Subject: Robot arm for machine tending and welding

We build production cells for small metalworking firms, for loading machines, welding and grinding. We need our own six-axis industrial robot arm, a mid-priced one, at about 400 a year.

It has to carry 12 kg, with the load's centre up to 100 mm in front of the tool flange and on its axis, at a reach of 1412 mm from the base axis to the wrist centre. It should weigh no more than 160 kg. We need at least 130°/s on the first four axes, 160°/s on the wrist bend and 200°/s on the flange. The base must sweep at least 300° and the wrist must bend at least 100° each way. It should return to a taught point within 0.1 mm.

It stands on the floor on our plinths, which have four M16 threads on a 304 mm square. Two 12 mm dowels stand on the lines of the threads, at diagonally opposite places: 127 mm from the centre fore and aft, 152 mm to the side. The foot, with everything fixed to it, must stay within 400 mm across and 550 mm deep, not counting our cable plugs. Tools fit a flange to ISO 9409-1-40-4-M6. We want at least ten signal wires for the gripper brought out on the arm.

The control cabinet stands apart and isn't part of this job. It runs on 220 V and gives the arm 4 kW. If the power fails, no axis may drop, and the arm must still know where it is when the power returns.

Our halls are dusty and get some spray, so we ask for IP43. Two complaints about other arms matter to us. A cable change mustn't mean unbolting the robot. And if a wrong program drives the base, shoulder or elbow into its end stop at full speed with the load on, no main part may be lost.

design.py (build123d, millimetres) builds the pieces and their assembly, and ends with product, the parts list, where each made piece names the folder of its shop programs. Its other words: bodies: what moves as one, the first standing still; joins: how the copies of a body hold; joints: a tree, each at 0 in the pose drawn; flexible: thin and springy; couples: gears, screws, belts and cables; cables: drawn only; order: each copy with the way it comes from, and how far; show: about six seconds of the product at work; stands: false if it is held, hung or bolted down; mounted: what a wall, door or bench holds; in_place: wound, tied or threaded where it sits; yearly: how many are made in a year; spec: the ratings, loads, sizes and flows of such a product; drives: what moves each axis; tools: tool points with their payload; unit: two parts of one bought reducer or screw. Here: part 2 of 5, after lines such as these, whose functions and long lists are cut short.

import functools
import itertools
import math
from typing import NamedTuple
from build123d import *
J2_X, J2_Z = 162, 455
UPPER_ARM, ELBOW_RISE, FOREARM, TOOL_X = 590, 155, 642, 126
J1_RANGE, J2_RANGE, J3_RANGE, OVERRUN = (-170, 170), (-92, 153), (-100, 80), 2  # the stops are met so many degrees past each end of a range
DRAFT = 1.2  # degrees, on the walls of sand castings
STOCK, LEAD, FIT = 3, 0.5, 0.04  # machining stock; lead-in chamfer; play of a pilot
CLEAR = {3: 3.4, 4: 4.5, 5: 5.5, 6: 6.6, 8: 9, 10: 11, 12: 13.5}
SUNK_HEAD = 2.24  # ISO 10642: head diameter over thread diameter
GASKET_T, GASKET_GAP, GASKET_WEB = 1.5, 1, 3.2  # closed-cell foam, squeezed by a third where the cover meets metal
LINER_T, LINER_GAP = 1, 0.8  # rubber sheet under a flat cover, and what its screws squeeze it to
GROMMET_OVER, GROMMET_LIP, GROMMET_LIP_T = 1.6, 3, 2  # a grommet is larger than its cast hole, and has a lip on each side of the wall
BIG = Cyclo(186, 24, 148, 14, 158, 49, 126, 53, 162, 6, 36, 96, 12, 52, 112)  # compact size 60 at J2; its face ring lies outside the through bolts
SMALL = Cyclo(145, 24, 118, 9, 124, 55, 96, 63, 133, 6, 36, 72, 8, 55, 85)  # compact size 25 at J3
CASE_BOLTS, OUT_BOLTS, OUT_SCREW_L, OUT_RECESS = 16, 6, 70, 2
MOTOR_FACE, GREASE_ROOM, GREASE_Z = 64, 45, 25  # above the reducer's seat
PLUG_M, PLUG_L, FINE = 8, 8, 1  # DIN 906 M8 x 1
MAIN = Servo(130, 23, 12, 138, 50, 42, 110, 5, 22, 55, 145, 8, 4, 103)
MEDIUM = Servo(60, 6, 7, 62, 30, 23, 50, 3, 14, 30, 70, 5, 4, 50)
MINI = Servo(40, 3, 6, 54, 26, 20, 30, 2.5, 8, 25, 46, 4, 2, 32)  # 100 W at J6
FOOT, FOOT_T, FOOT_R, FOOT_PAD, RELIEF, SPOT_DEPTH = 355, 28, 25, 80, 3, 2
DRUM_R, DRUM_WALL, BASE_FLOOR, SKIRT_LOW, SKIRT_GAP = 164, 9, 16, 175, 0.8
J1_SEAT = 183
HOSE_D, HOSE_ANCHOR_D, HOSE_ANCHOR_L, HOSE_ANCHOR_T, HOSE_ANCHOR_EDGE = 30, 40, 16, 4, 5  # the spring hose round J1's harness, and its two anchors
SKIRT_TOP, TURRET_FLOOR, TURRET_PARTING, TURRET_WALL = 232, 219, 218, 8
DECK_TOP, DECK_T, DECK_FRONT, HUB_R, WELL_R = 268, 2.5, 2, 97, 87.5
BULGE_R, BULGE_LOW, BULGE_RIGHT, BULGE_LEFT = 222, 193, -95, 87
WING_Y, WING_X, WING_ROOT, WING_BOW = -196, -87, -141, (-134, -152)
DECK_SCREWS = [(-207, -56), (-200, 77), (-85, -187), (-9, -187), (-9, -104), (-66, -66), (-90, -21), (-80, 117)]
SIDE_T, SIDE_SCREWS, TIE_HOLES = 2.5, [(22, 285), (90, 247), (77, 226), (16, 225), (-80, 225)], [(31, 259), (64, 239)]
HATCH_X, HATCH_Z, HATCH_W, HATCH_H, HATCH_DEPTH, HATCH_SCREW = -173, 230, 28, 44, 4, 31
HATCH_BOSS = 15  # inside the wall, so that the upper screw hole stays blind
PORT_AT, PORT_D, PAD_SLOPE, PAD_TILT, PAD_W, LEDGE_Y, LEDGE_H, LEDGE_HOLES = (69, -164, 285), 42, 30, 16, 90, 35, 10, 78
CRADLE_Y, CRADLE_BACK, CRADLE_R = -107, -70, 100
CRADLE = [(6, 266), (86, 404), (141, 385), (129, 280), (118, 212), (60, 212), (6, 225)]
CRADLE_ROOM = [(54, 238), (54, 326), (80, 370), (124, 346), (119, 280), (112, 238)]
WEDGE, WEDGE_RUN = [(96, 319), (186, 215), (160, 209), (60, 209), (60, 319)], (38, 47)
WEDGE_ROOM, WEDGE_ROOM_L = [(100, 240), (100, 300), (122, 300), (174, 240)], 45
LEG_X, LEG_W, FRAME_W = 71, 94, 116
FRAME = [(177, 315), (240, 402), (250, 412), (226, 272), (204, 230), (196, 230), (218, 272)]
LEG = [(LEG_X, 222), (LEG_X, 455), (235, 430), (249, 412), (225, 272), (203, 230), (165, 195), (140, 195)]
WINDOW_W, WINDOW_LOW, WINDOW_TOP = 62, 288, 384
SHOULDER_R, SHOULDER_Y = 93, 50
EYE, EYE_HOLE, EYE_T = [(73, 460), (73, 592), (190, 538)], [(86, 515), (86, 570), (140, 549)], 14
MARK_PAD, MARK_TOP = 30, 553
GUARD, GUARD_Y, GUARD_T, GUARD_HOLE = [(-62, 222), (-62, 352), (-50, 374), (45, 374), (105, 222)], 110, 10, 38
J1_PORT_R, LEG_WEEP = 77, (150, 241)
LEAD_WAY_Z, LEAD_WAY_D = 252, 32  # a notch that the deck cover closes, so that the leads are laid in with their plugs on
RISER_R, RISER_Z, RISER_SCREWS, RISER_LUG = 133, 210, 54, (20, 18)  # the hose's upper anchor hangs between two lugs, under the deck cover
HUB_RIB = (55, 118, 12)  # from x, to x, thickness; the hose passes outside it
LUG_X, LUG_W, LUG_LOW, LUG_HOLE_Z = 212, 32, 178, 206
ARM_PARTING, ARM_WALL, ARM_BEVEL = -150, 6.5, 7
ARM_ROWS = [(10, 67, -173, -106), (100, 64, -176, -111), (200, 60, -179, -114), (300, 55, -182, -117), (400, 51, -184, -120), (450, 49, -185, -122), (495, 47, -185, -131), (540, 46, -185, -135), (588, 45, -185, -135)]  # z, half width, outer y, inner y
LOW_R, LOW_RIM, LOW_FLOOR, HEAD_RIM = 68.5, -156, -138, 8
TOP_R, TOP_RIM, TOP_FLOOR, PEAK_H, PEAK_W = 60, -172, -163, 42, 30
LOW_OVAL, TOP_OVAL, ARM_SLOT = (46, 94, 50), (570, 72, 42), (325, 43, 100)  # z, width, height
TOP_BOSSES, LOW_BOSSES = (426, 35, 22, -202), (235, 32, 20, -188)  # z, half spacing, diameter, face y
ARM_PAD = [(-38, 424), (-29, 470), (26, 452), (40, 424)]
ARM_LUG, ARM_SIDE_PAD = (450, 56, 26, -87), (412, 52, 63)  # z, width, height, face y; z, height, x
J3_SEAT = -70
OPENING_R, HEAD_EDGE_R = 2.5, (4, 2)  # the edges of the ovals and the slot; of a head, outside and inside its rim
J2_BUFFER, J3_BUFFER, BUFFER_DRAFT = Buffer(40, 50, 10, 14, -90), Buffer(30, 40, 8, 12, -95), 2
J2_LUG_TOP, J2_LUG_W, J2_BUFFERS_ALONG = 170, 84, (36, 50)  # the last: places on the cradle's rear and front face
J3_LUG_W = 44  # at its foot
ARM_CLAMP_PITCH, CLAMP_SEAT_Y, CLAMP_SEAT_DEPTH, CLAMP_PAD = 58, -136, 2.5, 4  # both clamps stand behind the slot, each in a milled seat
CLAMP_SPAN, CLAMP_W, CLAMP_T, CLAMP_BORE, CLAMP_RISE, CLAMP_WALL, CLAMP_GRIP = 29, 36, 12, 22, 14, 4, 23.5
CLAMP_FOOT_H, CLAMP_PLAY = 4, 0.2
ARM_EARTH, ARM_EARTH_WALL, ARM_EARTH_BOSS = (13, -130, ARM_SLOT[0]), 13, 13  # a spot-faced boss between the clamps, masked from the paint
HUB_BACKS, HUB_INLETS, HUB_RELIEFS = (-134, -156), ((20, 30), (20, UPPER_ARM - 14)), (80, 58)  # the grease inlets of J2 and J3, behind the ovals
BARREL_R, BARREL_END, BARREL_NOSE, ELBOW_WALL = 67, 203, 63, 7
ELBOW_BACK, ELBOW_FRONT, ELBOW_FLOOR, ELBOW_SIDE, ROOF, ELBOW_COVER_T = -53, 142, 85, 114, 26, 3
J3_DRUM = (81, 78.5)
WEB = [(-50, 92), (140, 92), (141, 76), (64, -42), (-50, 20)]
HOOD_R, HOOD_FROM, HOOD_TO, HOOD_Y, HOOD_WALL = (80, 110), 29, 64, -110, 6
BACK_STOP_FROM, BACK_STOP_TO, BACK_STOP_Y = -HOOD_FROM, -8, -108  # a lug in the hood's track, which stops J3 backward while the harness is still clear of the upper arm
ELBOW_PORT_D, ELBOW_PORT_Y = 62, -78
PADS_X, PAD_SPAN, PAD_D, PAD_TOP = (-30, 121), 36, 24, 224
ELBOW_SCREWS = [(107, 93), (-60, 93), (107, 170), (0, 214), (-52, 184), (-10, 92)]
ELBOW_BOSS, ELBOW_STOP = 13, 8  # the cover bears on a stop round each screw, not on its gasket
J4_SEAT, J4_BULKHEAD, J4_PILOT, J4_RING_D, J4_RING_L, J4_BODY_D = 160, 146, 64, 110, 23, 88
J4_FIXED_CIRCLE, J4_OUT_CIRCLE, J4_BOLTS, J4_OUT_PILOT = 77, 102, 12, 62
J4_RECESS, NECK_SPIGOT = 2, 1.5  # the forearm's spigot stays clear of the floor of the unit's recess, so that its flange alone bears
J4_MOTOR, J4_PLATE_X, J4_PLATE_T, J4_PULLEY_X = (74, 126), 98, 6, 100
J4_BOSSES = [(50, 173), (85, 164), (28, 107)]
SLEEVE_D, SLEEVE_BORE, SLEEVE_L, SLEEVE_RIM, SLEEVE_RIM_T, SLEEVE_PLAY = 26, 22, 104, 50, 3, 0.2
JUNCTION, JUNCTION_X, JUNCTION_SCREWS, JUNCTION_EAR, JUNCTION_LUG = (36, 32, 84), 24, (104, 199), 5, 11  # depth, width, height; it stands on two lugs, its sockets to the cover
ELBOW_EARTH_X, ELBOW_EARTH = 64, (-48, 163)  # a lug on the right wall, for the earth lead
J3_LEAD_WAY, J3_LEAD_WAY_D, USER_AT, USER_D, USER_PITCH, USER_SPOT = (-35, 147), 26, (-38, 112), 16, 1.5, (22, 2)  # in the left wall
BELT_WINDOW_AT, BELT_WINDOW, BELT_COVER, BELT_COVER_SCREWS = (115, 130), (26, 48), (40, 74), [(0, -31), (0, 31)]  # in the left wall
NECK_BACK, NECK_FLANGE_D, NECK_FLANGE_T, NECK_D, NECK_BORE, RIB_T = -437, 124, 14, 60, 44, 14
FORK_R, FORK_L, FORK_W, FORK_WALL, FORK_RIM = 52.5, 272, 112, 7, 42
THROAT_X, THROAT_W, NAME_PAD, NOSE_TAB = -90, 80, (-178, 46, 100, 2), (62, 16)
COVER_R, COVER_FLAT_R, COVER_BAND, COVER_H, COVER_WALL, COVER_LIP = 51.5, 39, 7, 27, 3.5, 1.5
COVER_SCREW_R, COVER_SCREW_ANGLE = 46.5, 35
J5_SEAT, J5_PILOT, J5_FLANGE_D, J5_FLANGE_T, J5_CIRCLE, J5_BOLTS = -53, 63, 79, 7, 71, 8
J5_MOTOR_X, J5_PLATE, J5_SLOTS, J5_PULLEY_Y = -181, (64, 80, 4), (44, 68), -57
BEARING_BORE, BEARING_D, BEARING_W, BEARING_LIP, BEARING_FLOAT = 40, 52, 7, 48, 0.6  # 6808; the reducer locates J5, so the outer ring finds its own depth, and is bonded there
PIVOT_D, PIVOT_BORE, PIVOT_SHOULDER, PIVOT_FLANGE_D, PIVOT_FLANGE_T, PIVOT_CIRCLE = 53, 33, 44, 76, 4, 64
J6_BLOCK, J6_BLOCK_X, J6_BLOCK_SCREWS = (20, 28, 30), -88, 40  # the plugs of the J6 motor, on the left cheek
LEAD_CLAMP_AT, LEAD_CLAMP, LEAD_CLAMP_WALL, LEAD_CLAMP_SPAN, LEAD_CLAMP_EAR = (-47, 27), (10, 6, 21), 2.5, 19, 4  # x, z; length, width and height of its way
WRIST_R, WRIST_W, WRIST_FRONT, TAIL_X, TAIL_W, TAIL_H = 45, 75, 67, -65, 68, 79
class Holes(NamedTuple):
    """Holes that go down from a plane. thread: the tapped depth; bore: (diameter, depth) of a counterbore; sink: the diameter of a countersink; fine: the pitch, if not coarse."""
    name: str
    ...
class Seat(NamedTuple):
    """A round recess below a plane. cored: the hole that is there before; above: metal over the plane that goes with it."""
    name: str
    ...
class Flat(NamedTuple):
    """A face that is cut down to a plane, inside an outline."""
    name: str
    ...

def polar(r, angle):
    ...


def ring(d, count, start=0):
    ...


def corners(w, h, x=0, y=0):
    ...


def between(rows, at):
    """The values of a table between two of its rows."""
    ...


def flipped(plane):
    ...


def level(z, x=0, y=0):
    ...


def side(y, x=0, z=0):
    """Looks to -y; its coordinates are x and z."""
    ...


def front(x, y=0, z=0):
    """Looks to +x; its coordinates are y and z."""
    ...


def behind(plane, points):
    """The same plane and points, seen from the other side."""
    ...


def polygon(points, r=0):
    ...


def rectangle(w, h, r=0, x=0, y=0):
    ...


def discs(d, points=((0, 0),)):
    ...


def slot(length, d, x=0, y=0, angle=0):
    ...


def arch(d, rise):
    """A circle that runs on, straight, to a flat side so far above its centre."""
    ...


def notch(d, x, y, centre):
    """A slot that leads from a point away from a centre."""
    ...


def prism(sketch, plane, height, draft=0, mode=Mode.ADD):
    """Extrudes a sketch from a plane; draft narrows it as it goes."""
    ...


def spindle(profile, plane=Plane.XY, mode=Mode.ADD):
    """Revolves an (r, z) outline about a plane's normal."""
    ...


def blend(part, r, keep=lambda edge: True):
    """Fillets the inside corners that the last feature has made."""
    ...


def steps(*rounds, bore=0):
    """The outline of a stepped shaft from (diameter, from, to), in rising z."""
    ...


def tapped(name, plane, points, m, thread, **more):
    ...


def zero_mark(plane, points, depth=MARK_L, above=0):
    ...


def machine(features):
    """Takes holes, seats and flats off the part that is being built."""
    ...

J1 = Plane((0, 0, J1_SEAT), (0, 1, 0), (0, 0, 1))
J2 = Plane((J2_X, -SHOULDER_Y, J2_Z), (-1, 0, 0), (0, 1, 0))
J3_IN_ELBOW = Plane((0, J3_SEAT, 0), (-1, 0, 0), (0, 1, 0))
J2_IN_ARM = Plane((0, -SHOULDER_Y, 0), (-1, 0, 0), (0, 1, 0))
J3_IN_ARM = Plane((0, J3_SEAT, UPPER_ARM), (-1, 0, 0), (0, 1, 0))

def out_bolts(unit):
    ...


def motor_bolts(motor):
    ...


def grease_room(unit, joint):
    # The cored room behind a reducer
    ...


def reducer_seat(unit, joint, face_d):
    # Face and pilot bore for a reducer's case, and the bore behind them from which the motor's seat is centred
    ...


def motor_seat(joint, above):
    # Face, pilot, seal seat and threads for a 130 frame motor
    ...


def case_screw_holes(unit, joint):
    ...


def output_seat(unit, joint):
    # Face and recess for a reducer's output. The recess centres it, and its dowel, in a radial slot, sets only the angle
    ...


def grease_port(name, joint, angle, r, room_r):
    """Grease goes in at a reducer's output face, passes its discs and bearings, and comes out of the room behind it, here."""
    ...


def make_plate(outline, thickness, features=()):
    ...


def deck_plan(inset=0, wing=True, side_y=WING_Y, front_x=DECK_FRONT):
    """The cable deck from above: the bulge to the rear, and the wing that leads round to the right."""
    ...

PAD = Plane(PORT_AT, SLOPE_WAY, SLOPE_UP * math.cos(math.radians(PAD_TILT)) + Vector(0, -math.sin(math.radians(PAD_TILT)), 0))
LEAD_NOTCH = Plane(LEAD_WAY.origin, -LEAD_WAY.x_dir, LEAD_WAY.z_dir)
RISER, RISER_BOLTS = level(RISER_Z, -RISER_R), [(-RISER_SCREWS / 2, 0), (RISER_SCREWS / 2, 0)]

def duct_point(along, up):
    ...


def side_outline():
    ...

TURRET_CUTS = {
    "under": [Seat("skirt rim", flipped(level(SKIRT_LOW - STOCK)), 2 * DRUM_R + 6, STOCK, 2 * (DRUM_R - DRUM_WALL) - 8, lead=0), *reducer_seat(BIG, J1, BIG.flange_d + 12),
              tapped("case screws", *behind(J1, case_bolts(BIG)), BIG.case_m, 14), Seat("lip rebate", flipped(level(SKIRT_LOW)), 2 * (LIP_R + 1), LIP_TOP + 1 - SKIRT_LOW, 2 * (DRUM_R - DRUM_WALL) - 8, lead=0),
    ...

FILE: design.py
@functools.cache
def turret_skin():
    parting, raw_y = level(TURRET_PARTING), WING_Y - STOCK - 1
    with BuildPart() as p:
        # skirt
        spindle([(0, SKIRT_LOW - STOCK), (DRUM_R - 0.5, SKIRT_LOW - STOCK), (DRUM_R + 0.5, TURRET_PARTING), (DRUM_R, SKIRT_TOP - 2), (DRUM_R - 2, SKIRT_TOP), (0, SKIRT_TOP)])
        # cable deck, with its bulge to the rear
        prism(deck_plan(side_y=raw_y, front_x=12), parting, DECK_TOP + STOCK - TURRET_PARTING, DRAFT)
        prism(deck_plan(wing=False), parting, BULGE_LOW - TURRET_PARTING, DRAFT)
        prism(discs(2 * HUB_R), level(SKIRT_TOP - 2), J1_SEAT + MOTOR_FACE + STOCK - SKIRT_TOP + 2, DRAFT)
        # duct with the sloping port
        with BuildPart(mode=Mode.PRIVATE) as duct:
            prism(rectangle(PAD_W, 140, 0, 0, 10), PAD, -130)
            prism(rectangle(PAD_W, 45, 0, 0, LEDGE_Y + 22.5), PAD, LEDGE_H)
            prism(rectangle(300, 200, 0, 60, TURRET_PARTING + 100), side(CRADLE_Y + 2), CRADLE_Y + 2 - raw_y, mode=Mode.INTERSECT)
        add(duct.part)
        # cradle under the J2 reducer
        with BuildSketch(mode=Mode.PRIVATE) as cradle:
            add(polygon(CRADLE))
            add(discs(2 * CRADLE_R, [(J2_X, J2_Z)]), mode=Mode.SUBTRACT)
            fillet(cradle.vertices().filter_by(lambda v: v.Y > 270), 4)
        prism(cradle.sketch, side(CRADLE_BACK), CRADLE_BACK - CRADLE_Y)
        prism(cradle.sketch & rectangle(200, 300, 0, LEG_X + 100, 300), side(-LEG_W / 2 + 2), -CRADLE_BACK - LEG_W / 2 + 3)
        extrude(side(CRADLE_Y + 0.5) * polygon(WEDGE), math.hypot(*WEDGE_RUN), dir=Vector(*WEDGE_RUN, 0).normalized())
        prism(polygon(WEDGE), side(CRADLE_Y + 0.5 + WEDGE_RUN[1], WEDGE_RUN[0]), CRADLE_Y + WEDGE_RUN[1] + LEG_W / 2 - 2)
        # leg, window frame and shoulder drum
        prism(polygon(LEG), side(LEG_W / 2), LEG_W)
        with BuildPart(mode=Mode.PRIVATE) as frame:
            prism(polygon(FRAME), side(FRAME_W / 2), FRAME_W)
            fillet([e for e in frame.edges() if e.center().X > 230 and e.length > 130], 3)
        add(frame.part)
        spindle([(0, -STOCK), (SHOULDER_R, -STOCK), (SHOULDER_R, 2 * SHOULDER_Y - 3), (SHOULDER_R - 2, 2 * SHOULDER_Y), (0, 2 * SHOULDER_Y)], J2)
        prism(rectangle(MARK_PAD, LEG_W / 2 - 2, 3, J2_X, -LEG_W / 4 - 0.5), level(MARK_TOP), -20)
        # lifting eye
        with BuildSketch(mode=Mode.PRIVATE) as eye:
            add(polygon(EYE))
            fillet(eye.vertices().sort_by(Axis.Y)[-1], 16)
            add(polygon(EYE_HOLE, 5), mode=Mode.SUBTRACT)
        with BuildPart(mode=Mode.PRIVATE) as loop:
            prism(eye.sketch, side(EYE_T - 2), EYE_T)
            fillet([e for e in loop.edges() if abs(e.position_at(0).Y - e.position_at(1).Y) < 1], 2.5)
        add(loop.part)
        # guard beside the J1 motor, with the way for its power plug
        with BuildSketch(mode=Mode.PRIVATE) as guard:
            add(polygon(GUARD, 5))
            add(discs(GUARD_HOLE, [(0, J1_SEAT + MOTOR_FACE + MAIN.lead_z)]), mode=Mode.SUBTRACT)
        prism(guard.sketch, side(GUARD_Y + GUARD_T), GUARD_T)
        # stop lug of J1
        prism(slot(LUG_X - LUG_W - 140, LUG_W, (LUG_X + 140) / 2), level(LUG_LOW), 62)
    return p.part


@functools.cache
def turret_room():
    # Cable rooms, grease rooms and the hollow of the leg
    inner, raw_y = DRUM_R - DRUM_WALL, WING_Y - STOCK - 12
    with BuildPart() as p:
        # under the skirt
        spindle([(0, SKIRT_LOW - 15), (inner, SKIRT_LOW - 15), (inner, TURRET_FLOOR - 6), (inner - 6, TURRET_FLOOR), (HUB_R + 5, TURRET_FLOOR), (HUB_R, TURRET_FLOOR - 6), (HUB_R - 1, J1_SEAT - STOCK), (0, J1_SEAT - STOCK)])
        prism(rectangle(HUB_RIB[1] - HUB_RIB[0], HUB_RIB[2], 3, sum(HUB_RIB[:2]) / 2), level(J1_SEAT + 4), 50, mode=Mode.SUBTRACT)
        grease_room(BIG, J1)
        prism(slot(30, 16, 15 - J1_PORT_R), level(J1_SEAT + GREASE_ROOM), -18)
        grease_room(BIG, J2)
        # deck room, open to the base behind the hub
        with BuildSketch(mode=Mode.PRIVATE) as room:
            add(deck_plan(TURRET_WALL + 1, front_x=30))
            Circle(HUB_R + 1, mode=Mode.SUBTRACT)
            add(rectangle(60, 120, 0, 0, -52), mode=Mode.SUBTRACT)
            add(rectangle(40, 300, 0, DECK_FRONT - TURRET_WALL + 20, -100), mode=Mode.SUBTRACT)
            add(discs(15, DECK_SCREWS), mode=Mode.SUBTRACT)
            add(discs(HATCH_BOSS, [(HATCH_X, BULGE_RIGHT + HATCH_BOSS / 2)]), mode=Mode.SUBTRACT)
        deck = room.sketch.faces().sort_by(SortBy.AREA)[-1]
        prism(deck, level(TURRET_PARTING + 8), DECK_TOP + 15 - TURRET_PARTING - 8)
        prism(deck_plan(TURRET_WALL + 2, wing=False) - discs(2 * HUB_R + 4), level(BULGE_LOW + 9), 30)
        # lugs on hub and skirt, by which the turret carries the harness's loop round
        for way in (-1, 1):
            prism(rectangle(*RISER_LUG, 3, way * ((HOSE_ANCHOR_D + RISER_LUG[0]) / 2 + 1)), RISER, J1_SEAT + 1 - RISER_Z, mode=Mode.SUBTRACT)
        # wells of the J1 and J2 motors
        prism(discs(2 * WELL_R) - rectangle(60, 300, 0, LEG_X + 29.5), level(J1_SEAT + MOTOR_FACE + STOCK), 90)
        prism(discs(2 * WELL_R), J2.offset(MOTOR_FACE + STOCK), 2 * SHOULDER_Y - MOTOR_FACE + 8)
        # duct to the port, open behind the side plate
        half = PAD_W / 2 - TURRET_WALL
        with BuildPart(mode=Mode.PRIVATE) as duct:
            prism(rectangle(2 * half, 120, 0, 0, 0), PAD.offset(-TURRET_WALL), -120)
            prism(rectangle(60, 36, 0, 10, TURRET_PARTING + 26), side(-115), 100)
            prism(rectangle(300, 200, 0, 60, TURRET_PARTING + 108.5), side(CRADLE_Y - 1), CRADLE_Y - 1 - WING_Y - 14, mode=Mode.INTERSECT)
        add(duct.part)
        prism(polygon([(-55, 232), (66, 232), duct_point(half - 6, -26), duct_point(12 - half, -26), (12, 256), (-55, 256)], 3), side(WING_Y + 16), WING_Y + 16 - raw_y)
        prism(discs(PORT_D), PAD.offset(-TURRET_WALL - 4), 24)
        prism(discs(PORT_D + 2 * GROMMET_LIP + 2), PAD.offset(-TURRET_WALL), -12)
        # recess in the bulge, and the way out for the leads of J1 and J2
        prism(rectangle(HATCH_W, HATCH_H, 3, HATCH_X, HATCH_Z), side(BULGE_RIGHT + HATCH_DEPTH), 14)
        prism(arch(LEAD_WAY_D, DECK_TOP + 15 - LEAD_WAY_Z), LEAD_NOTCH.offset(12), -30)
        # hollow of the leg, with its window
        with BuildSketch(mode=Mode.PRIVATE) as hollow:
            add(polygon([(LEG_X + 10, 238), (LEG_X + 10, 420), (238, 420), (214, 274), (195, 238)]))
            add(discs(2 * SHOULDER_R + 2, [(J2_X, J2_Z)]), mode=Mode.SUBTRACT)
        for part in hollow.sketch.faces():
            prism(part, side(LEG_W / 2 - 10), LEG_W - 20)
        prism(polygon(CRADLE_ROOM, 5), side(CRADLE_BACK - 10), CRADLE_BACK - CRADLE_Y - 20)
        prism(polygon(CRADLE_ROOM, 5) & rectangle(100, 300, 0, LEG_X + 60, 300), side(-LEG_W / 2 + 12), -CRADLE_BACK - LEG_W / 2 + 24)
        prism(polygon(WEDGE_ROOM, 5), side(-LEG_W / 2 + 13), WEDGE_ROOM_L)
        prism(rectangle(WINDOW_W, WINDOW_TOP - WINDOW_LOW, 6, 0, (WINDOW_TOP + WINDOW_LOW) / 2), front(222), 40)
        prism(rectangle(WINDOW_W - 2, 60, 6, 0, WINDOW_LOW + 31), front(205), 20)
    return p.part


def make_turret():
    with BuildPart() as p:
        add(turret_skin())
        add(turret_room(), mode=Mode.SUBTRACT)
        for features in TURRET_CUTS.values():
            machine(features)
    return p.part


def deck_cover_outline():
    with BuildSketch() as s:
        add(deck_plan(1))
        Circle(WELL_R, mode=Mode.SUBTRACT)
        add(polygon([(-40, -40), polar(WELL_R, 240), (DECK_FRONT + 5, -98), (DECK_FRONT + 5, 0)]), mode=Mode.SUBTRACT)
    return s.sketch


DECK_SINKS = Holes("screws", level(DECK_T), DECK_SCREWS, CLEAR[3], DECK_T, sink=3 * SUNK_HEAD)
SIDE_SINKS = Holes("screws", level(SIDE_T), SIDE_SCREWS, CLEAR[3], SIDE_T, sink=3 * SUNK_HEAD)
SIDE_TIES = Holes("cable tie", level(SIDE_T), TIE_HOLES, 4, SIDE_T)


def make_deck_cover():
    return make_plate(deck_cover_outline(), DECK_T, [DECK_SINKS])


def make_side_plate():
    return make_plate(side_outline(), SIDE_T, [SIDE_SINKS, SIDE_TIES])


def deck_gasket_outline():
    return deck_cover_outline() - discs(CLEAR[3], DECK_SCREWS)


def make_deck_gasket():
    return make_plate(deck_gasket_outline(), LINER_T)


def side_plate_gasket_outline():
    """It lines the whole plate, and so closes the holes for the cable tie."""
    return side_outline() - discs(CLEAR[3], SIDE_SCREWS)


def make_side_plate_gasket():
    return make_plate(side_plate_gasket_outline(), LINER_T)


# ---- Upper arm
def buffer_seat(buffer, face, along, axis, turn, z=0):
    """The seat of a buffer that meets a face (from, to, its metal on the left) so far along it, once the face has turned about an axis, which lies at z on the arm."""
    a, b = ((Vector(point) - Vector(axis)).rotate(Axis.Z, turn) for point in face)
    way = (b - a).normalized()
    out, start = Vector(-way.Y, way.X), min(a, b, key=lambda point: point.length)
    seat = start + way * (along if start == a else -along) - out * buffer.length
    return Plane((seat.X, buffer.y, seat.Y + z), (way.X, 0, way.Y), (out.X, math.tan(math.radians(BUFFER_DRAFT)), out.Y))


def lug_edge(buffer, seat):
    """The (x, z) ends of a buffer's seat on the parting, where its lug begins; the one nearer the arm's middle first."""
    root = seat.origin + seat.y_dir * ((ARM_PARTING - buffer.y) / seat.y_dir.Y)
    return sorted(((end.X, end.Z) for way in (-1, 1) for end in [root + seat.x_dir * way * (buffer.d / 2 + 2)]), key=lambda end: abs(end[0]))


def lug_face(buffer):
    return buffer.y + buffer.d / 2 + 1


# J2's two buffers meet the cradle; J3's meet the elbow's lug backward, and its hood forward.
J3_FACES = [polar(r, 90 - BACK_STOP_FROM) for r in HOOD_R[::-1]], [polar(r, 90 - HOOD_TO) for r in HOOD_R]
J2_BUFFERS = [buffer_seat(J2_BUFFER, face, along, (J2_X, J2_Z), end + way * OVERRUN) for face, along, end, way in zip((CRADLE[1::-1], CRADLE[3:1:-1]), J2_BUFFERS_ALONG, J2_RANGE, (-1, 1))]
J3_BUFFERS = [buffer_seat(J3_BUFFER, face, (HOOD_R[1] - HOOD_R[0]) / 2, (0, 0), -end - way * OVERRUN, UPPER_ARM) for face, end, way in zip(J3_FACES, J3_RANGE, (-1, 1))]
ARM_HUBS = [(BIG, J2_IN_ARM), (SMALL, J3_IN_ARM)]
ARM_INLETS = [Holes("grease inlet", side(back, *at), [(0, 0)], PLUG_M, joint.origin.Y - unit.out_l - back, 12, fine=FINE) for (unit, joint), back, at in zip(ARM_HUBS, HUB_BACKS, HUB_INLETS)]
CLAMP_HOLES = [(-CLAMP_SPAN / 2, 0), (CLAMP_SPAN / 2, 0)]
CLAMP_SEATS, ARM_EARTH_SEAT = [side(CLAMP_SEAT_Y, 0, ARM_SLOT[0] + way * ARM_CLAMP_PITCH / 2) for way in (-1, 1)], side(ARM_EARTH[1], *ARM_EARTH[::2])
ARM_CUTS = {
    "hubs": [f for (unit, joint), relief in zip(ARM_HUBS, HUB_RELIEFS) for floor in [joint.offset(-unit.out_l)]
             for f in (*output_seat(unit, joint), Seat("grease relief", floor, relief, 2, lead=0), tapped("output screws", floor, out_bolts(unit), unit.out_m, OUT_SCREW_L - unit.out_grip + 3))],
    "inner face": [zero_mark(flipped(side(ARM_ROWS[1][3], 0, MARK_TOP - J2_Z)), [(0, 0)], 3, 1), zero_mark(flipped(side(lug_face(J3_BUFFER), 0, UPPER_ARM - J3_DRUM[1])), [(0, 0)], 6)],
    "slot": [*(Flat("clamp seat", seat, slot(CLAMP_W - CLAMP_T, CLAMP_T), CLAMP_SEAT_DEPTH) for seat in CLAMP_SEATS), Holes("earth spot face", ARM_EARTH_SEAT.offset(SPOT_DEPTH), [(0, 0)], ARM_EARTH_BOSS + 2, SPOT_DEPTH, flat=True)],
    "jig": [*ARM_INLETS, *(tapped("buffer stud", seat, [(0, 0)], buffer.m, buffer.stud + 2) for buffer, pair in ((J2_BUFFER, J2_BUFFERS), (J3_BUFFER, J3_BUFFERS)) for seat in pair),
            *(tapped("clamp screws", seat, CLAMP_HOLES, 3, 8) for seat in CLAMP_SEATS), Holes("earth screw", ARM_EARTH_SEAT, [(0, 0)], 5, ARM_EARTH_WALL, ARM_EARTH_WALL)],
}


def arm_sections(rows, wall=0, count=18):
    """Sections at even steps along the rows: the sides lean in from the parting, and the outer edges are bevelled."""
    lean, bevel = math.tan(math.radians(DRAFT + 0.3)), ARM_BEVEL - 0.4 * wall
    for k in range(count):
        z = rows[0][0] + (rows[-1][0] - rows[0][0]) * k / (count - 1)
        half, outer, inner = (value + shift for value, shift in zip(between(rows, z), (-wall, wall, -wall)))
        right = [(half - lean * (inner - ARM_PARTING), inner), (half, ARM_PARTING), (half - lean * (ARM_PARTING - outer - bevel), outer + bevel), (half - bevel, outer)]
        with BuildSketch(level(z)) as s:
            add(polygon([*right, *((-x, y) for x, y in right[::-1])]))
            fillet(s.vertices().filter_by(lambda v: abs(v.Y - ARM_PARTING) > 0.1), 4 - wall / 4)
        yield s.sketch


def ellipse(w, h):
    with BuildSketch() as s:
        Ellipse(w / 2, h / 2)
    return s.sketch


def arm_head(r, rim, floor, hub):
    """The section of a round head: a rim round a recess on the outside, and the hub on the inside."""
    lean, inner = math.tan(math.radians(DRAFT)), r - HEAD_RIM
    with BuildSketch() as s:
        add(polygon([(0, floor), (inner - 1, floor), (inner, rim), (r - lean * (ARM_PARTING - rim), rim), (r, ARM_PARTING), (r - lean * (hub - ARM_PARTING), hub), (0, hub)]))
        for edge_r, corner in zip(HEAD_EDGE_R, s.vertices().group_by(Axis.Y)[0].sort_by(Axis.X, reverse=True)):
            fillet(s.vertices().sort_by_distance(corner)[0], edge_r)
        fillet(s.vertices().sort_by_distance((inner - 1, floor))[0], HEAD_EDGE_R[1])
    return s.sketch


def arm_opening(shape, z, w, h, depth):
    """A way through the outer wall, with both edges rounded for the harness."""
    below, above = (between(ARM_ROWS, z + k)[1] for k in (-10, 10))
    face = Plane((0, (below + above) / 2, z), (1, 0, 0), (0, -20, above - below)).offset(0.3)
    with BuildPart(mode=Mode.PRIVATE) as wall:
        prism(rectangle(200, 200) - shape(w, h), face, -ARM_WALL - 0.6)
        fillet([edge for flat in wall.faces() for wire in flat.inner_wires() for edge in wire.edges()], OPENING_R)
    with BuildPart() as p:
        prism(shape(w + 1.6 * OPENING_R, h + 1.6 * OPENING_R), face.offset(15), -15 - depth)
        add(wall.part, mode=Mode.SUBTRACT)
    return p.part


def arm_bow():
    """The curved pad under the lower bosses."""
    z, x, *_ = LOW_BOSSES
    with BuildSketch() as s:
        with BuildLine():
            Polyline((-x + 6, z), (-x - 8, z), (-x - 8, z - 14))
            ThreePointArc((-x - 8, z - 14), (0, z - 28), (x + 8, z - 14))
            Polyline((x + 8, z - 14), (x + 8, z), (x - 6, z))
            ThreePointArc((x - 6, z), (0, z - 14), (-x + 6, z))
        make_face()
        fillet(s.vertices().filter_by(lambda v: v.Y < z - 1), 8)
    return s.sketch


def arm_bosses(size, pad, pad_y, pad_h):
    z, x, d, y = size
    with BuildPart() as p:
        prism(pad, side(pad_y), pad_h, 8)
        for way in (-1, 1):
            spindle([(0, 177), (d / 2 + 1, 177), (d / 2, -y - 1), (d / 2 - 1, -y), (0, -y)], side(0, way * x, z))
    return p.part


@functools.cache
def arm_skin():
    with BuildPart() as p:
        loft(list(arm_sections(ARM_ROWS)))
        # round heads on J2 and J3, each with a recess in its free half
        for (unit, joint), *size in zip(ARM_HUBS, (LOW_R, TOP_R), (LOW_RIM, TOP_RIM), (LOW_FLOOR, TOP_FLOOR)):
            axis = Axis((0, 0, joint.origin.Z), (0, 1, 0))
            revolve(level(joint.origin.Z) * arm_head(*size, joint.origin.Y - unit.out_l + OUT_RECESS + STOCK), axis)
        prism(discs(2 * (TOP_R - HEAD_EDGE_R[0] - 1), [(0, UPPER_ARM)]) - rectangle(200, 100, 0, 0, ARM_ROWS[-1][0] + 49), side(TOP_FLOOR + 1), TOP_FLOOR + 1 - TOP_RIM)
        # peak over the upper cable opening
        with BuildSketch(mode=Mode.PRIVATE) as peak:
            add(polygon([(-PEAK_W - 6, UPPER_ARM - 10), (PEAK_W + 6, UPPER_ARM - 10), (0, UPPER_ARM + PEAK_H + 6)]))
            fillet(peak.vertices().sort_by(Axis.Y)[-1], 14)
        prism(peak.sketch, side(TOP_FLOOR + 2), TOP_FLOOR + 2 - ARM_ROWS[-1][2] - 0.6, 2)
        # two pairs of clamp bosses, each with its pad, blended into the outer face
        add(arm_bosses(TOP_BOSSES, polygon(ARM_PAD, 7), -180, 10))
        blend(p, 3)
        add(arm_bosses(LOW_BOSSES, arm_bow(), -176, 7.5))
        blend(p, 3)
        # lug on the inner face, pad on the front edge
        z, w, h, y = ARM_LUG
        prism(rectangle(w, h, 4, 0, z), side(-126), -126 - y, 3)
        blend(p, 4)
        # lugs for the buffers of J2 and J3
        rear, fore = ([*lug_edge(J2_BUFFER, seat), (way * J2_LUG_W / 2, J2_LUG_TOP)] for way, seat in zip((-1, 1), J2_BUFFERS))
        prism(polygon([*rear, *fore[::-1]], 3), side(ARM_PARTING), ARM_PARTING - lug_face(J2_BUFFER), BUFFER_DRAFT)
        rear, fore = ([(way * 8, UPPER_ARM - J3_DRUM[1] + 5), *lug_edge(J3_BUFFER, seat), (way * J3_LUG_W / 2, z)] for way, seat in zip((-1, 1), J3_BUFFERS))
        for reach, draft in ((ARM_PARTING - lug_face(J3_BUFFER), BUFFER_DRAFT), (4, 30)):
            prism(polygon([*rear, *fore[::-1]], 3), side(ARM_PARTING), reach, draft)
        z, h, x = ARM_SIDE_PAD
        for reach in (26, -28):
            prism(rectangle(20, h, 2, x - 10, z), side(ARM_PARTING), reach, 2)
    return p.part


@functools.cache
def arm_room():
    """The hollow, with its two oval openings and the slot."""
    rows = [(18, 66, -173, -112), *ARM_ROWS[1:-2], (540, 46, -185, -138), (582, 45, -185, -138)]
    with BuildPart() as p:
        loft(list(arm_sections(rows, ARM_WALL)))
        for (unit, joint), y in zip(ARM_HUBS, HUB_BACKS):  # metal for the output screws
            r = unit.out_circle / 2 + unit.out_m
            spindle([(0, -y), (r - 3, -y), (r, -y - 3), (r, 100), (0, 100)], side(0, 0, joint.origin.Z), Mode.SUBTRACT)
        for seat in CLAMP_SEATS:  # pads for the clamps and the earth lug
            prism(slot(CLAMP_W - CLAMP_T, CLAMP_T + 2 * CLAMP_PAD), seat.offset(CLAMP_SEAT_DEPTH), -20, mode=Mode.SUBTRACT)
        prism(discs(ARM_EARTH_BOSS), ARM_EARTH_SEAT.offset(SPOT_DEPTH), -12, mode=Mode.SUBTRACT)
        add([arm_opening(ellipse, *LOW_OVAL, 14), arm_opening(ellipse, *TOP_OVAL, 20), arm_opening(lambda w, h: slot(h - w, w, angle=90), *ARM_SLOT, 14)])
    return p.part


def make_upper_arm():
    with BuildPart() as p:
        add(arm_skin())
        add(arm_room(), mode=Mode.SUBTRACT)
        for features in ARM_CUTS.values():
            machine(features)
    return p.part


CLAMP_FEET = slot(CLAMP_W - CLAMP_T, CLAMP_T - CLAMP_PLAY)
CLAMP_CUTS = [Flat("feet", flipped(level(CLAMP_FOOT_H)), rectangle(2 * CLAMP_W, 2 * CLAMP_T) - CLAMP_FEET, CLAMP_FOOT_H), Holes("screws", flipped(level(0)), CLAMP_HOLES, CLEAR[3], CLAMP_GRIP)]


def clamp_outline():
    with BuildSketch() as s:
        add(rectangle(CLAMP_W, CLAMP_GRIP, 0, 0, CLAMP_GRIP / 2))
        add(discs(CLAMP_BORE + 2 * CLAMP_WALL, [(0, CLAMP_RISE)]) & rectangle(CLAMP_W, CLAMP_W, 0, 0, CLAMP_RISE + CLAMP_W / 2))
        add(slot(2 * CLAMP_RISE, CLAMP_BORE, angle=90), mode=Mode.SUBTRACT)
    return s.sketch


def make_cable_clamp(cuts=CLAMP_CUTS):
    # A saddle that squeezes a rubber insert, with a hole for each cable, against the seat in which its feet stand
    with BuildPart() as p:
        prism(clamp_outline(), side(CLAMP_T / 2), CLAMP_T)
        machine(cuts)
    return p.part


def make_buffer(buffer):
    with BuildPart() as p:
        spindle(steps((buffer.m, -buffer.stud, 0), (buffer.d, 0, buffer.length)))
        fillet(p.edges().sort_by(Axis.Z)[-1], 3)
    return p.part


# ---- Elbow
J4_AXIS = front(0, 0, ELBOW_RISE)
J4_BOSS_FACE, J4_BOSS_POINTS = behind(front(J4_PLATE_X), J4_BOSSES)
ELBOW_STOPS, ELBOW_STOP_POINTS = behind(front(ELBOW_BACK - GASKET_GAP), ELBOW_SCREWS)
ELBOW_BACK_FIELD = rectangle(260, 180, 0, 24, -ELBOW_FLOOR - 84)
J4_FIXED_BOLTS = ring(J4_FIXED_CIRCLE, J4_BOLTS, 15)
J4_OUT_BOLTS = ring(J4_OUT_CIRCLE, J4_BOLTS, 15)
J3_OUTLET = grease_port("J3 grease outlet", J3_IN_ELBOW, 270, 80, SMALL.pilot_d / 2 - 8)
JUNCTION_HOLES = [(0, z) for z in JUNCTION_SCREWS]
BELT_COVER_SEAT, J3_LEAD_SEAT, USER_SEAT = (flipped(side(ELBOW_SIDE, *at)) for at in (BELT_WINDOW_AT, J3_LEAD_WAY, USER_AT))

ELBOW_CUTS = {
    "right": [*reducer_seat(SMALL, J3_IN_ELBOW, 2 * J3_DRUM[1] + 1), case_screw_holes(SMALL, J3_IN_ELBOW)[0], zero_mark(side(J3_SEAT), [(0, -J3_DRUM[1])])],
    "left": [*motor_seat(J3_IN_ELBOW, -J3_SEAT - MOTOR_FACE), case_screw_holes(SMALL, J3_IN_ELBOW)[1],
             Flat("belt cover face", BELT_COVER_SEAT, rectangle(BELT_COVER[0] + 40, BELT_COVER[1] + 40)), Flat("belt window", BELT_COVER_SEAT.offset(-ELBOW_WALL - 1), rectangle(*BELT_WINDOW, 8), ELBOW_WALL + 1),
             Holes("belt cover screws", BELT_COVER_SEAT, BELT_COVER_SCREWS, 4, ELBOW_WALL, ELBOW_WALL), Seat("way of the J3 leads", J3_LEAD_SEAT, J3_LEAD_WAY_D, ELBOW_WALL + 1, lead=0),
             Holes("user outlet", USER_SEAT, [(0, 0)], USER_D, ELBOW_WALL, ELBOW_WALL, bore=USER_SPOT, fine=USER_PITCH)],
    "front": [Flat("barrel end", J4_AXIS.offset(BARREL_END), discs(2 * BARREL_R + 30)),
              Seat("room of the J4 unit", J4_AXIS.offset(BARREL_END), J4_RING_D + 3, BARREL_END - J4_SEAT, J4_RING_D - 3),
              Seat("bulkhead face", J4_AXIS.offset(J4_SEAT + STOCK), J4_RING_D, STOCK, J4_PILOT - 2 * STOCK, lead=0),
              Seat("J4 pilot", J4_AXIS.offset(J4_SEAT), J4_PILOT, J4_SEAT - J4_BULKHEAD + STOCK + 1, J4_PILOT - 2 * STOCK),
              Seat("back of the bulkhead", flipped(J4_AXIS.offset(J4_BULKHEAD - STOCK)), J4_FIXED_CIRCLE + 10, STOCK, J4_PILOT - 2 * STOCK, lead=0),
              Holes("J4 screws", J4_AXIS.offset(J4_SEAT), J4_FIXED_BOLTS, CLEAR[4], J4_SEAT - J4_BULKHEAD + STOCK), zero_mark(J4_AXIS.offset(BARREL_END), [(0, BARREL_NOSE + 0.5)], 6)],
    "back": [Flat("cover stops", ELBOW_STOPS, ELBOW_BACK_FIELD, STOCK - GASKET_GAP), Flat("gasket land", ELBOW_STOPS.offset(-GASKET_GAP), ELBOW_BACK_FIELD - discs(ELBOW_STOP, ELBOW_STOP_POINTS), GASKET_GAP),
             tapped("cover screws", ELBOW_STOPS, ELBOW_STOP_POINTS, 4, 9),
             Holes("motor plate bosses", J4_BOSS_FACE.offset(STOCK), J4_BOSS_POINTS, 15, STOCK, flat=True), tapped("motor plate screws", J4_BOSS_FACE, J4_BOSS_POINTS, 5, 12),
             tapped("junction screws", *behind(front(JUNCTION_X), JUNCTION_HOLES), 4, 9), tapped("earth screw", *behind(front(ELBOW_EARTH_X), [ELBOW_EARTH]), 5, 12)],
    "jig": [J3_OUTLET, tapped("accessory pads", level(PAD_TOP), [(x, y) for x in PADS_X for y in (-PAD_SPAN / 2, PAD_SPAN / 2)], 5, 6)],
}


def elbow_outline(inset=0):
    """The barrel with its roof and bulge, across the forearm."""
    r, wall, lean = BARREL_R - inset, ELBOW_SIDE - inset, math.tan(math.radians(DRAFT))
    ridge = polar(r, 90 - ROOF)
    eaves = ELBOW_RISE + ridge[1] - (wall - ridge[0]) * math.tan(math.radians(ROOF))
    with BuildSketch() as s:
        with BuildLine():
            RadiusArc((-r, ELBOW_RISE), (ridge[0], ELBOW_RISE + ridge[1]), r)
            Polyline((ridge[0], ELBOW_RISE + ridge[1]), (wall, eaves), (wall, ELBOW_FLOOR + inset + lean * wall), (0, ELBOW_FLOOR + inset), (-r, ELBOW_FLOOR + inset + lean * r), (-r, ELBOW_RISE))
        make_face()
        fillet(s.vertices().group_by(Axis.X)[-1], 3)
    return s.sketch


def hood_outline(inset=0, start=HOOD_FROM, end=HOOD_TO):
    inner, outer, turn = HOOD_R[0] + inset, HOOD_R[1] - inset, math.degrees(inset / HOOD_R[0])
    a, b = 90 - end + turn, 90 - start - turn
    with BuildSketch() as s:
        with BuildLine():
            RadiusArc(polar(outer, b), polar(outer, a), outer)
            Line(polar(outer, a), polar(inner, a))
            RadiusArc(polar(inner, a), polar(inner, b), -inner)
            Line(polar(inner, b), polar(outer, b))
        make_face()
        fillet(s.vertices(), 2.5)
    return s.sketch


@functools.cache
def elbow_skin():
    lean = math.tan(math.radians(DRAFT))
    with BuildPart() as p:
        prism(elbow_outline(), front(ELBOW_BACK - STOCK), ELBOW_FRONT - ELBOW_BACK + STOCK)
        prism(polygon([(ELBOW_FRONT, 0), (ELBOW_FRONT - lean * 150, 150), (-100, 150), (-100, -150), (ELBOW_FRONT - lean * 150, -150)]), level(0), 300, mode=Mode.INTERSECT)
        spindle([(0, 100), (BARREL_R, 100), (BARREL_R, BARREL_END - 18), (BARREL_NOSE, BARREL_END), (BARREL_NOSE, BARREL_END + STOCK), (0, BARREL_END + STOCK)], J4_AXIS)
        # drum on J3, and the web that carries the barrel
        prism(polygon(WEB), side(0), BARREL_R - 0.5, DRAFT)
        spindle([(0, -STOCK), (J3_DRUM[1] - 0.5, -STOCK), (J3_DRUM[0], -J3_SEAT), (0, -J3_SEAT)], J3_IN_ELBOW)
        blend(p, 2.5, lambda edge: edge.center().Y < 5 - BARREL_R)
        # hooded pocket, back stop, cable port and accessory pads
        prism(hood_outline(), side(-BARREL_R + 3), -HOOD_Y - BARREL_R + 3, DRAFT)
        prism(hood_outline(0, BACK_STOP_FROM, BACK_STOP_TO), side(-BARREL_R + 3), -BACK_STOP_Y - BARREL_R + 3, DRAFT)
        spindle([(0, 50), (ELBOW_PORT_D / 2 + 1.5, 50), (ELBOW_PORT_D / 2, -ELBOW_PORT_Y - 1.5), (ELBOW_PORT_D / 2 - 1.5, -ELBOW_PORT_Y), (0, -ELBOW_PORT_Y)], side(0, 0, ELBOW_RISE))
        blend(p, 4)
        for x in PADS_X:
            prism(slot(PAD_SPAN, PAD_D, x, 0, 90), level(PAD_TOP), -14)
            blend(p, 1.5)
        prism(rectangle(BELT_COVER[0] + 2, BELT_COVER[1] + 2, 6), BELT_COVER_SEAT, STOCK, 10)  # stock for the belt cover's face
    return p.part


@functools.cache
def elbow_room():
    # The room of the J4 drive and the cables, and the grease room of J3
    wall_x = ELBOW_FRONT - ELBOW_WALL - 2
    with BuildPart() as p:
        prism(elbow_outline(ELBOW_WALL), front(ELBOW_BACK - 20), wall_x - ELBOW_BACK + 20)
        r, bore = BARREL_R - ELBOW_WALL - 0.5, J4_RING_D / 2 + 1.5 - STOCK
        spindle([(0, 100), (r, 100), (r, J4_BULKHEAD - STOCK - 4), (r - 4, J4_BULKHEAD - STOCK), (J4_PILOT / 2 - STOCK, J4_BULKHEAD - STOCK), (J4_PILOT / 2 - STOCK, J4_SEAT + STOCK), (bore, J4_SEAT + STOCK), (bore, BARREL_END + 25), (0, BARREL_END + 25)], J4_AXIS)
        with BuildSketch(mode=Mode.PRIVATE) as pocket:
            add(polygon([(30, ELBOW_FLOOR), (131, ELBOW_FLOOR), (131, 76), (72, -10), (30, 40)]))
            Circle(J3_DRUM[0] - 0.5, mode=Mode.SUBTRACT)
        prism(pocket.sketch, side(-ELBOW_WALL - 1), BARREL_R - 2 * ELBOW_WALL - 2)
        prism(hood_outline(HOOD_WALL) & rectangle(400, 2 * ELBOW_FLOOR), side(-50), 20)
        prism(hood_outline(HOOD_WALL), side(-BARREL_R), -HOOD_Y - BARREL_R + 12)
        prism(discs(PORT_D, [(0, ELBOW_RISE)]), side(-45), 45)
        prism(discs(PORT_D + 2 * GROMMET_LIP + 2, [(0, ELBOW_RISE)]), side(-45), -ELBOW_PORT_Y - TURRET_WALL - 45)
        for way, z in zip((-1, 1), JUNCTION_SCREWS):
            prism(slot(24, JUNCTION_LUG, 0, z + 12 * way, 90), front(JUNCTION_X), 15, mode=Mode.SUBTRACT)
        prism(slot(16, JUNCTION_LUG, ELBOW_EARTH[0] - 8, ELBOW_EARTH[1]), front(ELBOW_EARTH_X), 17, mode=Mode.SUBTRACT)
        prism(discs(ELBOW_BOSS, ELBOW_SCREWS), front(ELBOW_BACK - STOCK), 20, mode=Mode.SUBTRACT)
        prism(discs(13, J4_BOSSES), front(J4_PLATE_X - STOCK), J4_BULKHEAD - J4_PLATE_X + 2, mode=Mode.SUBTRACT)
        for x in PADS_X:
            prism(slot(PAD_SPAN, 14, x, 0, 90), level(PAD_TOP - 14), 14, mode=Mode.SUBTRACT)
        grease_room(SMALL, J3_IN_ELBOW)
    return p.part


def make_elbow_housing():
    with BuildPart() as p:
        add(elbow_skin())
        add(elbow_room(), mode=Mode.SUBTRACT)
        for features in ELBOW_CUTS.values():
            machine(features)
    return p.part


ELBOW_COVER_SINKS = Holes("screws", *behind(level(0), ELBOW_SCREWS), CLEAR[4], ELBOW_COVER_T, sink=4 * SUNK_HEAD)


def make_elbow_cover():
    return make_plate(elbow_outline(), ELBOW_COVER_T, [ELBOW_COVER_SINKS])


def belt_cover_outline():
    return rectangle(*BELT_COVER, 6) - discs(CLEAR[4], BELT_COVER_SCREWS)


def make_belt_cover():
    return make_plate(belt_cover_outline(), ELBOW_COVER_T)


def make_belt_gasket():
    return make_plate(belt_cover_outline(), LINER_T)


def elbow_gasket_outline():
    with BuildSketch() as s:
        add(elbow_outline())
        add(elbow_outline(ELBOW_WALL), mode=Mode.SUBTRACT)
        add(discs(ELBOW_STOP + 2 * GASKET_WEB, ELBOW_SCREWS) & elbow_outline(1))
        for y, z in ELBOW_SCREWS:
            add(notch(ELBOW_STOP, y, z, (16, ELBOW_RISE)), mode=Mode.SUBTRACT)
    return s.sketch


def make_elbow_gasket():
    return make_plate(elbow_gasket_outline(), GASKET_T)


def make_connector_block(depth, width, height, span, m):
    # A block of keyed sockets between two ears
    with BuildPart() as p:
        prism(rectangle(width, height, 3), Plane.XY, depth)
        prism(slot(span, 2.5 * m, angle=90), Plane.XY, JUNCTION_EAR)
        machine([Holes("screws", level(JUNCTION_EAR), [(0, -span / 2), (0, span / 2)], CLEAR[m], JUNCTION_EAR)])
    return p.part


def make_user_outlet():
    """IEC 61076-2-101: an M12 socket in a front-mounted shell."""
    with BuildPart() as p:
        with BuildSketch():
            RegularPolygon(9, 6, major_radius=False)
        extrude(amount=4)
        spindle(steps((USER_D, -9, 0), (15, 0, 14)))
        spindle(steps((12, 6, 14), bore=8), mode=Mode.SUBTRACT)
    return p.part


J4_BELT_ANGLE = math.degrees(math.atan2(J4_MOTOR[1] - ELBOW_RISE, J4_MOTOR[0]))
J4_CENTRES = math.hypot(J4_MOTOR[0], J4_MOTOR[1] - ELBOW_RISE)
J4_PLATE_SLOTS = [(y - J4_MOTOR[0], z - J4_MOTOR[1]) for y, z in J4_BOSSES]


def plate_cuts(motor, t):
    return [Seat("motor pilot", flipped(level(0)), motor.spigot_d, t, motor.spigot_d - 2), Holes("motor screws", flipped(level(0)), motor_bolts(motor), motor.m, t, t)]


def j4_plate_outline():
    half, (a, b, c) = MEDIUM.frame / 2, J4_PLATE_SLOTS
    with BuildSketch() as s:
        add(polygon([(half, -half), (half, half), (b[0] + 7, b[1] + 6), (a[0] - 9, a[1] + 11), (-half - 5, 0), (c[0] - 9, c[1] + 9), (c[0] - 9, -half)], 6))
        for u, v in J4_PLATE_SLOTS:
            add(slot(3, CLEAR[5], u, v, J4_BELT_ANGLE), mode=Mode.SUBTRACT)
    return s.sketch


def make_j4_plate():
    return make_plate(j4_plate_outline(), J4_PLATE_T, plate_cuts(MEDIUM, J4_PLATE_T))


def sleeve_profile():
    r, bore, rim = SLEEVE_D / 2, SLEEVE_BORE / 2, SLEEVE_RIM / 2 - 0.1
    return [(bore + 1, 0), (r - LEAD, 0), (r, LEAD), (r, SLEEVE_L), (rim, SLEEVE_L), (rim, SLEEVE_L + SLEEVE_RIM_T), (bore + 1, SLEEVE_L + SLEEVE_RIM_T), (bore, SLEEVE_L + SLEEVE_RIM_T - 1), (bore, 1)]


def make_cable_sleeve():
    with BuildPart() as p:
        spindle(sleeve_profile())
    return p.part


# ---- Forearm
COVER_SCREWS = [(x + way * u, sign * v) for x, way in ((0, 1), (-FORK_L, -1)) for u, v in [polar(COVER_SCREW_R, COVER_SCREW_ANGLE)] for sign in (-1, 1)]
NECK_FACE = flipped(front(NECK_BACK))
RIGHT_CHEEK, LEFT_CHEEK = side(-FORK_W / 2), flipped(side(FORK_W / 2))
J5_PLATE_SCREWS, J6_BLOCK_HOLES = corners(*J5_SLOTS, J5_MOTOR_X), [(J6_BLOCK_X, way * J6_BLOCK_SCREWS / 2) for way in (-1, 1)]
LEAD_CLAMP_HOLES = [(0, way * LEAD_CLAMP_SPAN / 2) for way in (-1, 1)]
FOREARM_CUTS = {
    "right": [Flat("cover face", RIGHT_CHEEK, slot(FORK_L, 2 * FORK_R + 24, -FORK_L / 2)), Seat("J5 flange seat", RIGHT_CHEEK, J5_FLANGE_D + 2, FORK_W / 2 + J5_SEAT, J5_PILOT - 2 * STOCK, lead=0),
              Seat("J5 pilot", side(J5_SEAT), J5_PILOT, -J5_SEAT - THROAT_W / 2 + 1, J5_PILOT - 2 * STOCK), Holes("J5 screws", side(J5_SEAT), ring(J5_CIRCLE, J5_BOLTS, 22.5), 4, -J5_SEAT - THROAT_W / 2, -J5_SEAT - THROAT_W / 2),
              Flat("motor plate seat", RIGHT_CHEEK.offset(-J5_PLATE[2]), rectangle(J5_PLATE[0] + 10, J5_PLATE[1] + 2, 7, J5_MOTOR_X), J5_PLATE[2]),
              tapped("motor plate screws", RIGHT_CHEEK.offset(-J5_PLATE[2]), J5_PLATE_SCREWS, 4, 10), tapped("cover screws", RIGHT_CHEEK, COVER_SCREWS, 3, 7),
              zero_mark(RIGHT_CHEEK, [(NOSE_TAB[0], 0)], (FORK_W - THROAT_W) / 2 + 3)],
    "left": [Flat("cover face", LEFT_CHEEK, slot(FORK_L, 2 * FORK_R + 24, -FORK_L / 2)), Seat("pivot flange seat", LEFT_CHEEK, PIVOT_FLANGE_D + 1, PIVOT_FLANGE_T, PIVOT_D - 2 * STOCK, lead=0),
             Seat("pivot bore", LEFT_CHEEK.offset(-PIVOT_FLANGE_T), PIVOT_D, (FORK_W - THROAT_W) / 2 - PIVOT_FLANGE_T + 1, PIVOT_D - 2 * STOCK),
             Holes("pivot screws", LEFT_CHEEK.offset(-PIVOT_FLANGE_T), ring(PIVOT_CIRCLE, 4, 45), 4, (FORK_W - THROAT_W) / 2 - PIVOT_FLANGE_T, (FORK_W - THROAT_W) / 2 - PIVOT_FLANGE_T), tapped("cover screws", LEFT_CHEEK, COVER_SCREWS, 3, 7),
             tapped("plug block and lead clamp screws", LEFT_CHEEK, [*J6_BLOCK_HOLES, *((LEAD_CLAMP_AT[0] + u, v - LEAD_CLAMP_AT[1]) for u, v in LEAD_CLAMP_HOLES)], 3, 7)],
    "back": [Flat("spigot end", NECK_FACE.offset(NECK_SPIGOT), discs(NECK_FLANGE_D + 30), STOCK), Flat("flange face", NECK_FACE, discs(NECK_FLANGE_D + 30), NECK_SPIGOT, island=J4_OUT_PILOT - FIT),
             Seat("sleeve seat", NECK_FACE.offset(NECK_SPIGOT), SLEEVE_RIM, SLEEVE_RIM_T + SLEEVE_PLAY - (J4_RECESS - NECK_SPIGOT), NECK_BORE),
             tapped("J4 screws", NECK_FACE, J4_OUT_BOLTS, 4, 8.5), zero_mark(*behind(front(NECK_BACK), [(0, NECK_FLANGE_D / 2)]))],
}


def fork_outline(r):
    return slot(FORK_L, 2 * r, -FORK_L / 2)


@functools.cache
def forearm_skin():
    half, flange_x, rear = FORK_W / 2 + STOCK, NECK_BACK + NECK_FLANGE_T, -FORK_L - FORK_R
    with BuildPart() as p:
        for way in (1, -1):
            prism(fork_outline(FORK_R), side(0), way * half, DRAFT)
        # flange and ribbed neck
        r = NECK_FLANGE_D / 2
        spindle([(0, NECK_BACK - NECK_SPIGOT - STOCK), (r, NECK_BACK - NECK_SPIGOT - STOCK), (r, flange_x - 2), (r - 2, flange_x), (NECK_D / 2 + 4, flange_x + 2), (NECK_D / 2, flange_x + 6), (NECK_D / 2, rear + 20), (0, rear + 20)], front(0))
        blend(p, 6)
        with BuildPart(mode=Mode.PRIVATE) as ribs:
            tip, root, reach = RIB_T / 2 - 0.7, RIB_T / 2 + 0.7, FORK_R - 0.6
            prism(polygon([(-reach, -tip), (0, -root), (reach, -tip), (reach, tip), (0, root), (-reach, tip)]), front(flange_x - 3), rear - flange_x + 12)
            fillet(ribs.edges().filter_by(Axis.X).filter_by(lambda e: abs(e.center().Y) > 1), 3)
        add(ribs.part)
        blend(p, 4, lambda edge: edge.geom_type == GeomType.LINE and edge.length > 60)
        flare = [(flange_x - 3, RIB_T / 2), (-FORK_L - 34, RIB_T / 2), (-FORK_L - 14, RIB_T / 2 + 5), (-FORK_L - 4, RIB_T / 2 + 14)]
        prism(polygon([*flare, *((x, -y) for x, y in flare[::-1])]), level(-FORK_R + 1), 2 * FORK_R - 2)
        blend(p, 4, lambda edge: edge.geom_type == GeomType.LINE and edge.length > 60)
        # flat pad on top, and the zero tab on the right cheek
        x, length, width, height = NAME_PAD
        with BuildPart(mode=Mode.PRIVATE) as pad:
            for way in (1, -1):
                prism(rectangle(length, 10, 0, x, FORK_R + height - 4.5), side(0), way * width / 2, DRAFT)
        add(pad.part)
        blend(p, 2)
        prism(polygon([(FORK_R - 8, -NOSE_TAB[1]), (NOSE_TAB[0], -4), (NOSE_TAB[0], 4), (FORK_R - 8, NOSE_TAB[1])], 2), side(-THROAT_W / 2 + 2), half - THROAT_W / 2 - 2, DRAFT)
    return p.part


@functools.cache
def forearm_room():
    """The throat, the motor bay and the bore of the neck."""
    half, bay_front = FORK_W / 2 + STOCK + 12, THROAT_X - FORK_WALL - 1
    with BuildPart() as p:
        flare = [(0, 0), (0, FORK_R - 7), (1.2, FORK_R - 3.5), (4, FORK_R - 0.7), (6, FORK_R + 1), (6, FORK_R + 8)]
        mouths = [(grow, way * z) for way in (-1, 1) for grow, z in flare[:0:-1][::-way]]
        loft([level(z) * rectangle(170 + grow, THROAT_W + 2 * grow, 10 + grow, THROAT_X + 85 - grow / 2) for grow, z in mouths], ruled=True)
        bay = lambda r: fork_outline(r) & rectangle(300, 200, 0, bay_front - 150)
        prism(bay(FORK_RIM), side(half), 2 * half)
        prism(bay(FORK_R - FORK_WALL - 0.5), side(FORK_W / 2 - 15), FORK_W - 30)
        for way in (1, -1):  # rails for the J5 motor plate
            prism(rectangle(J5_PLATE[0], 24, 4, J5_MOTOR_X, way * 40), side(-FORK_W / 2 + 20), 20 + STOCK, mode=Mode.SUBTRACT)
        prism(discs(NECK_BORE), front(NECK_BACK - 30), -FORK_L - NECK_BACK + 10)
        prism(discs(J5_PILOT - 2 * STOCK), side(-20), half - 20)
        prism(discs(PIVOT_D - 2 * STOCK), side(half), half - 20)
    return p.part


def make_forearm():
    with BuildPart() as p:
        add(forearm_skin())
        add(forearm_room(), mode=Mode.SUBTRACT)
        for features in FOREARM_CUTS.values():
            machine(features)
    return p.part


COVER_CUTS = {"rim": [Flat("rim", flipped(level(0)), rectangle(FORK_L + 160, 160, 0, -FORK_L / 2), 1.5), Flat("gasket rebate", flipped(level(GASKET_GAP)), fork_outline(COVER_R - COVER_LIP), GASKET_GAP)],
              "outside": [Holes("screws", level(COVER_H - 4), COVER_SCREWS, CLEAR[3], COVER_H - 4, bore=(6, COVER_H - 4 - COVER_BAND))]}


@functools.cache
def cover_skin():
    slant = math.degrees(math.atan2(COVER_R - 0.5 - COVER_FLAT_R, COVER_H - COVER_BAND))
    with BuildPart() as p:
        prism(fork_outline(COVER_R), level(-1.5), COVER_BAND + 1.5, 2)
        prism(fork_outline(COVER_R - 1.5), level(COVER_BAND), COVER_H - COVER_BAND, slant - 3)
        fillet(p.edges().group_by(Axis.Z)[-1], 3)
    return p.part


@functools.cache
def cover_room():
    with BuildPart() as p:
        prism(fork_outline(COVER_R - 5), level(-1.5), COVER_BAND + 1.5, 3)
        prism(fork_outline(COVER_R - 5 - (COVER_BAND + 1.5) * math.tan(math.radians(3))), level(COVER_BAND), COVER_H - COVER_BAND - COVER_WALL, 28)
        fillet(p.edges().group_by(Axis.Z)[-1], 2)
        for point in COVER_SCREWS:  # screw bosses
            spindle([(0, -2), (4.8, -2), (5.8, COVER_H), (0, COVER_H)], level(0, *point), Mode.SUBTRACT)
    return p.part


def make_side_cover():
    with BuildPart() as p:
        add(cover_skin())
        add(cover_room(), mode=Mode.SUBTRACT)
        for features in COVER_CUTS.values():
            machine(features)
    return p.part


def side_gasket_outline():
    with BuildSketch() as s:
        add(fork_outline(COVER_R - COVER_LIP - 0.2))
        add(fork_outline(COVER_SCREW_R - CLEAR[3] / 2 - GASKET_WEB), mode=Mode.SUBTRACT)
        for x, z in COVER_SCREWS:
            add(notch(CLEAR[3], x, z, (0 if x > 0 else -FORK_L, 0)), mode=Mode.SUBTRACT)
    return s.sketch


def make_side_gasket():
    return make_plate(side_gasket_outline(), GASKET_T)


def j5_plate_outline():
    with BuildSketch() as s:
        add(rectangle(*J5_PLATE[:2], 5))
        for u, v in corners(*J5_SLOTS):
            add(slot(4, CLEAR[4], u, v), mode=Mode.SUBTRACT)
    return s.sketch


def make_j5_plate():
    return make_plate(j5_plate_outline(), J5_PLATE[2], plate_cuts(MINI, J5_PLATE[2]))


BEARING_Y = WRIST_W / 2 - BEARING_W
PIVOT_L = FORK_W / 2 - BEARING_Y
PIVOT_HOLES = Holes("screws", level(PIVOT_L), ring(PIVOT_CIRCLE, 4, 45), CLEAR[4], PIVOT_FLANGE_T, sink=4 * SUNK_HEAD)


def pivot_profile():
    journal, body, bore, neck = BEARING_BORE / 2 + 0.004, (PIVOT_D - FIT) / 2, PIVOT_BORE / 2, PIVOT_L - PIVOT_FLANGE_T
    return [(bore + LEAD, 0), (journal - LEAD, 0), (journal, LEAD), (journal, BEARING_W), (PIVOT_SHOULDER / 2, BEARING_W), (PIVOT_SHOULDER / 2, BEARING_W + 2), (body - LEAD, BEARING_W + 2), (body, BEARING_W + 2 + LEAD), (body, neck),
            (PIVOT_FLANGE_D / 2, neck), (PIVOT_FLANGE_D / 2, PIVOT_L), (bore + 2, PIVOT_L), (bore, PIVOT_L - 2), (bore, LEAD)]


def make_wrist_pivot():
    with BuildPart() as p:
        spindle(pivot_profile())
        machine([PIVOT_HOLES])
    return p.part
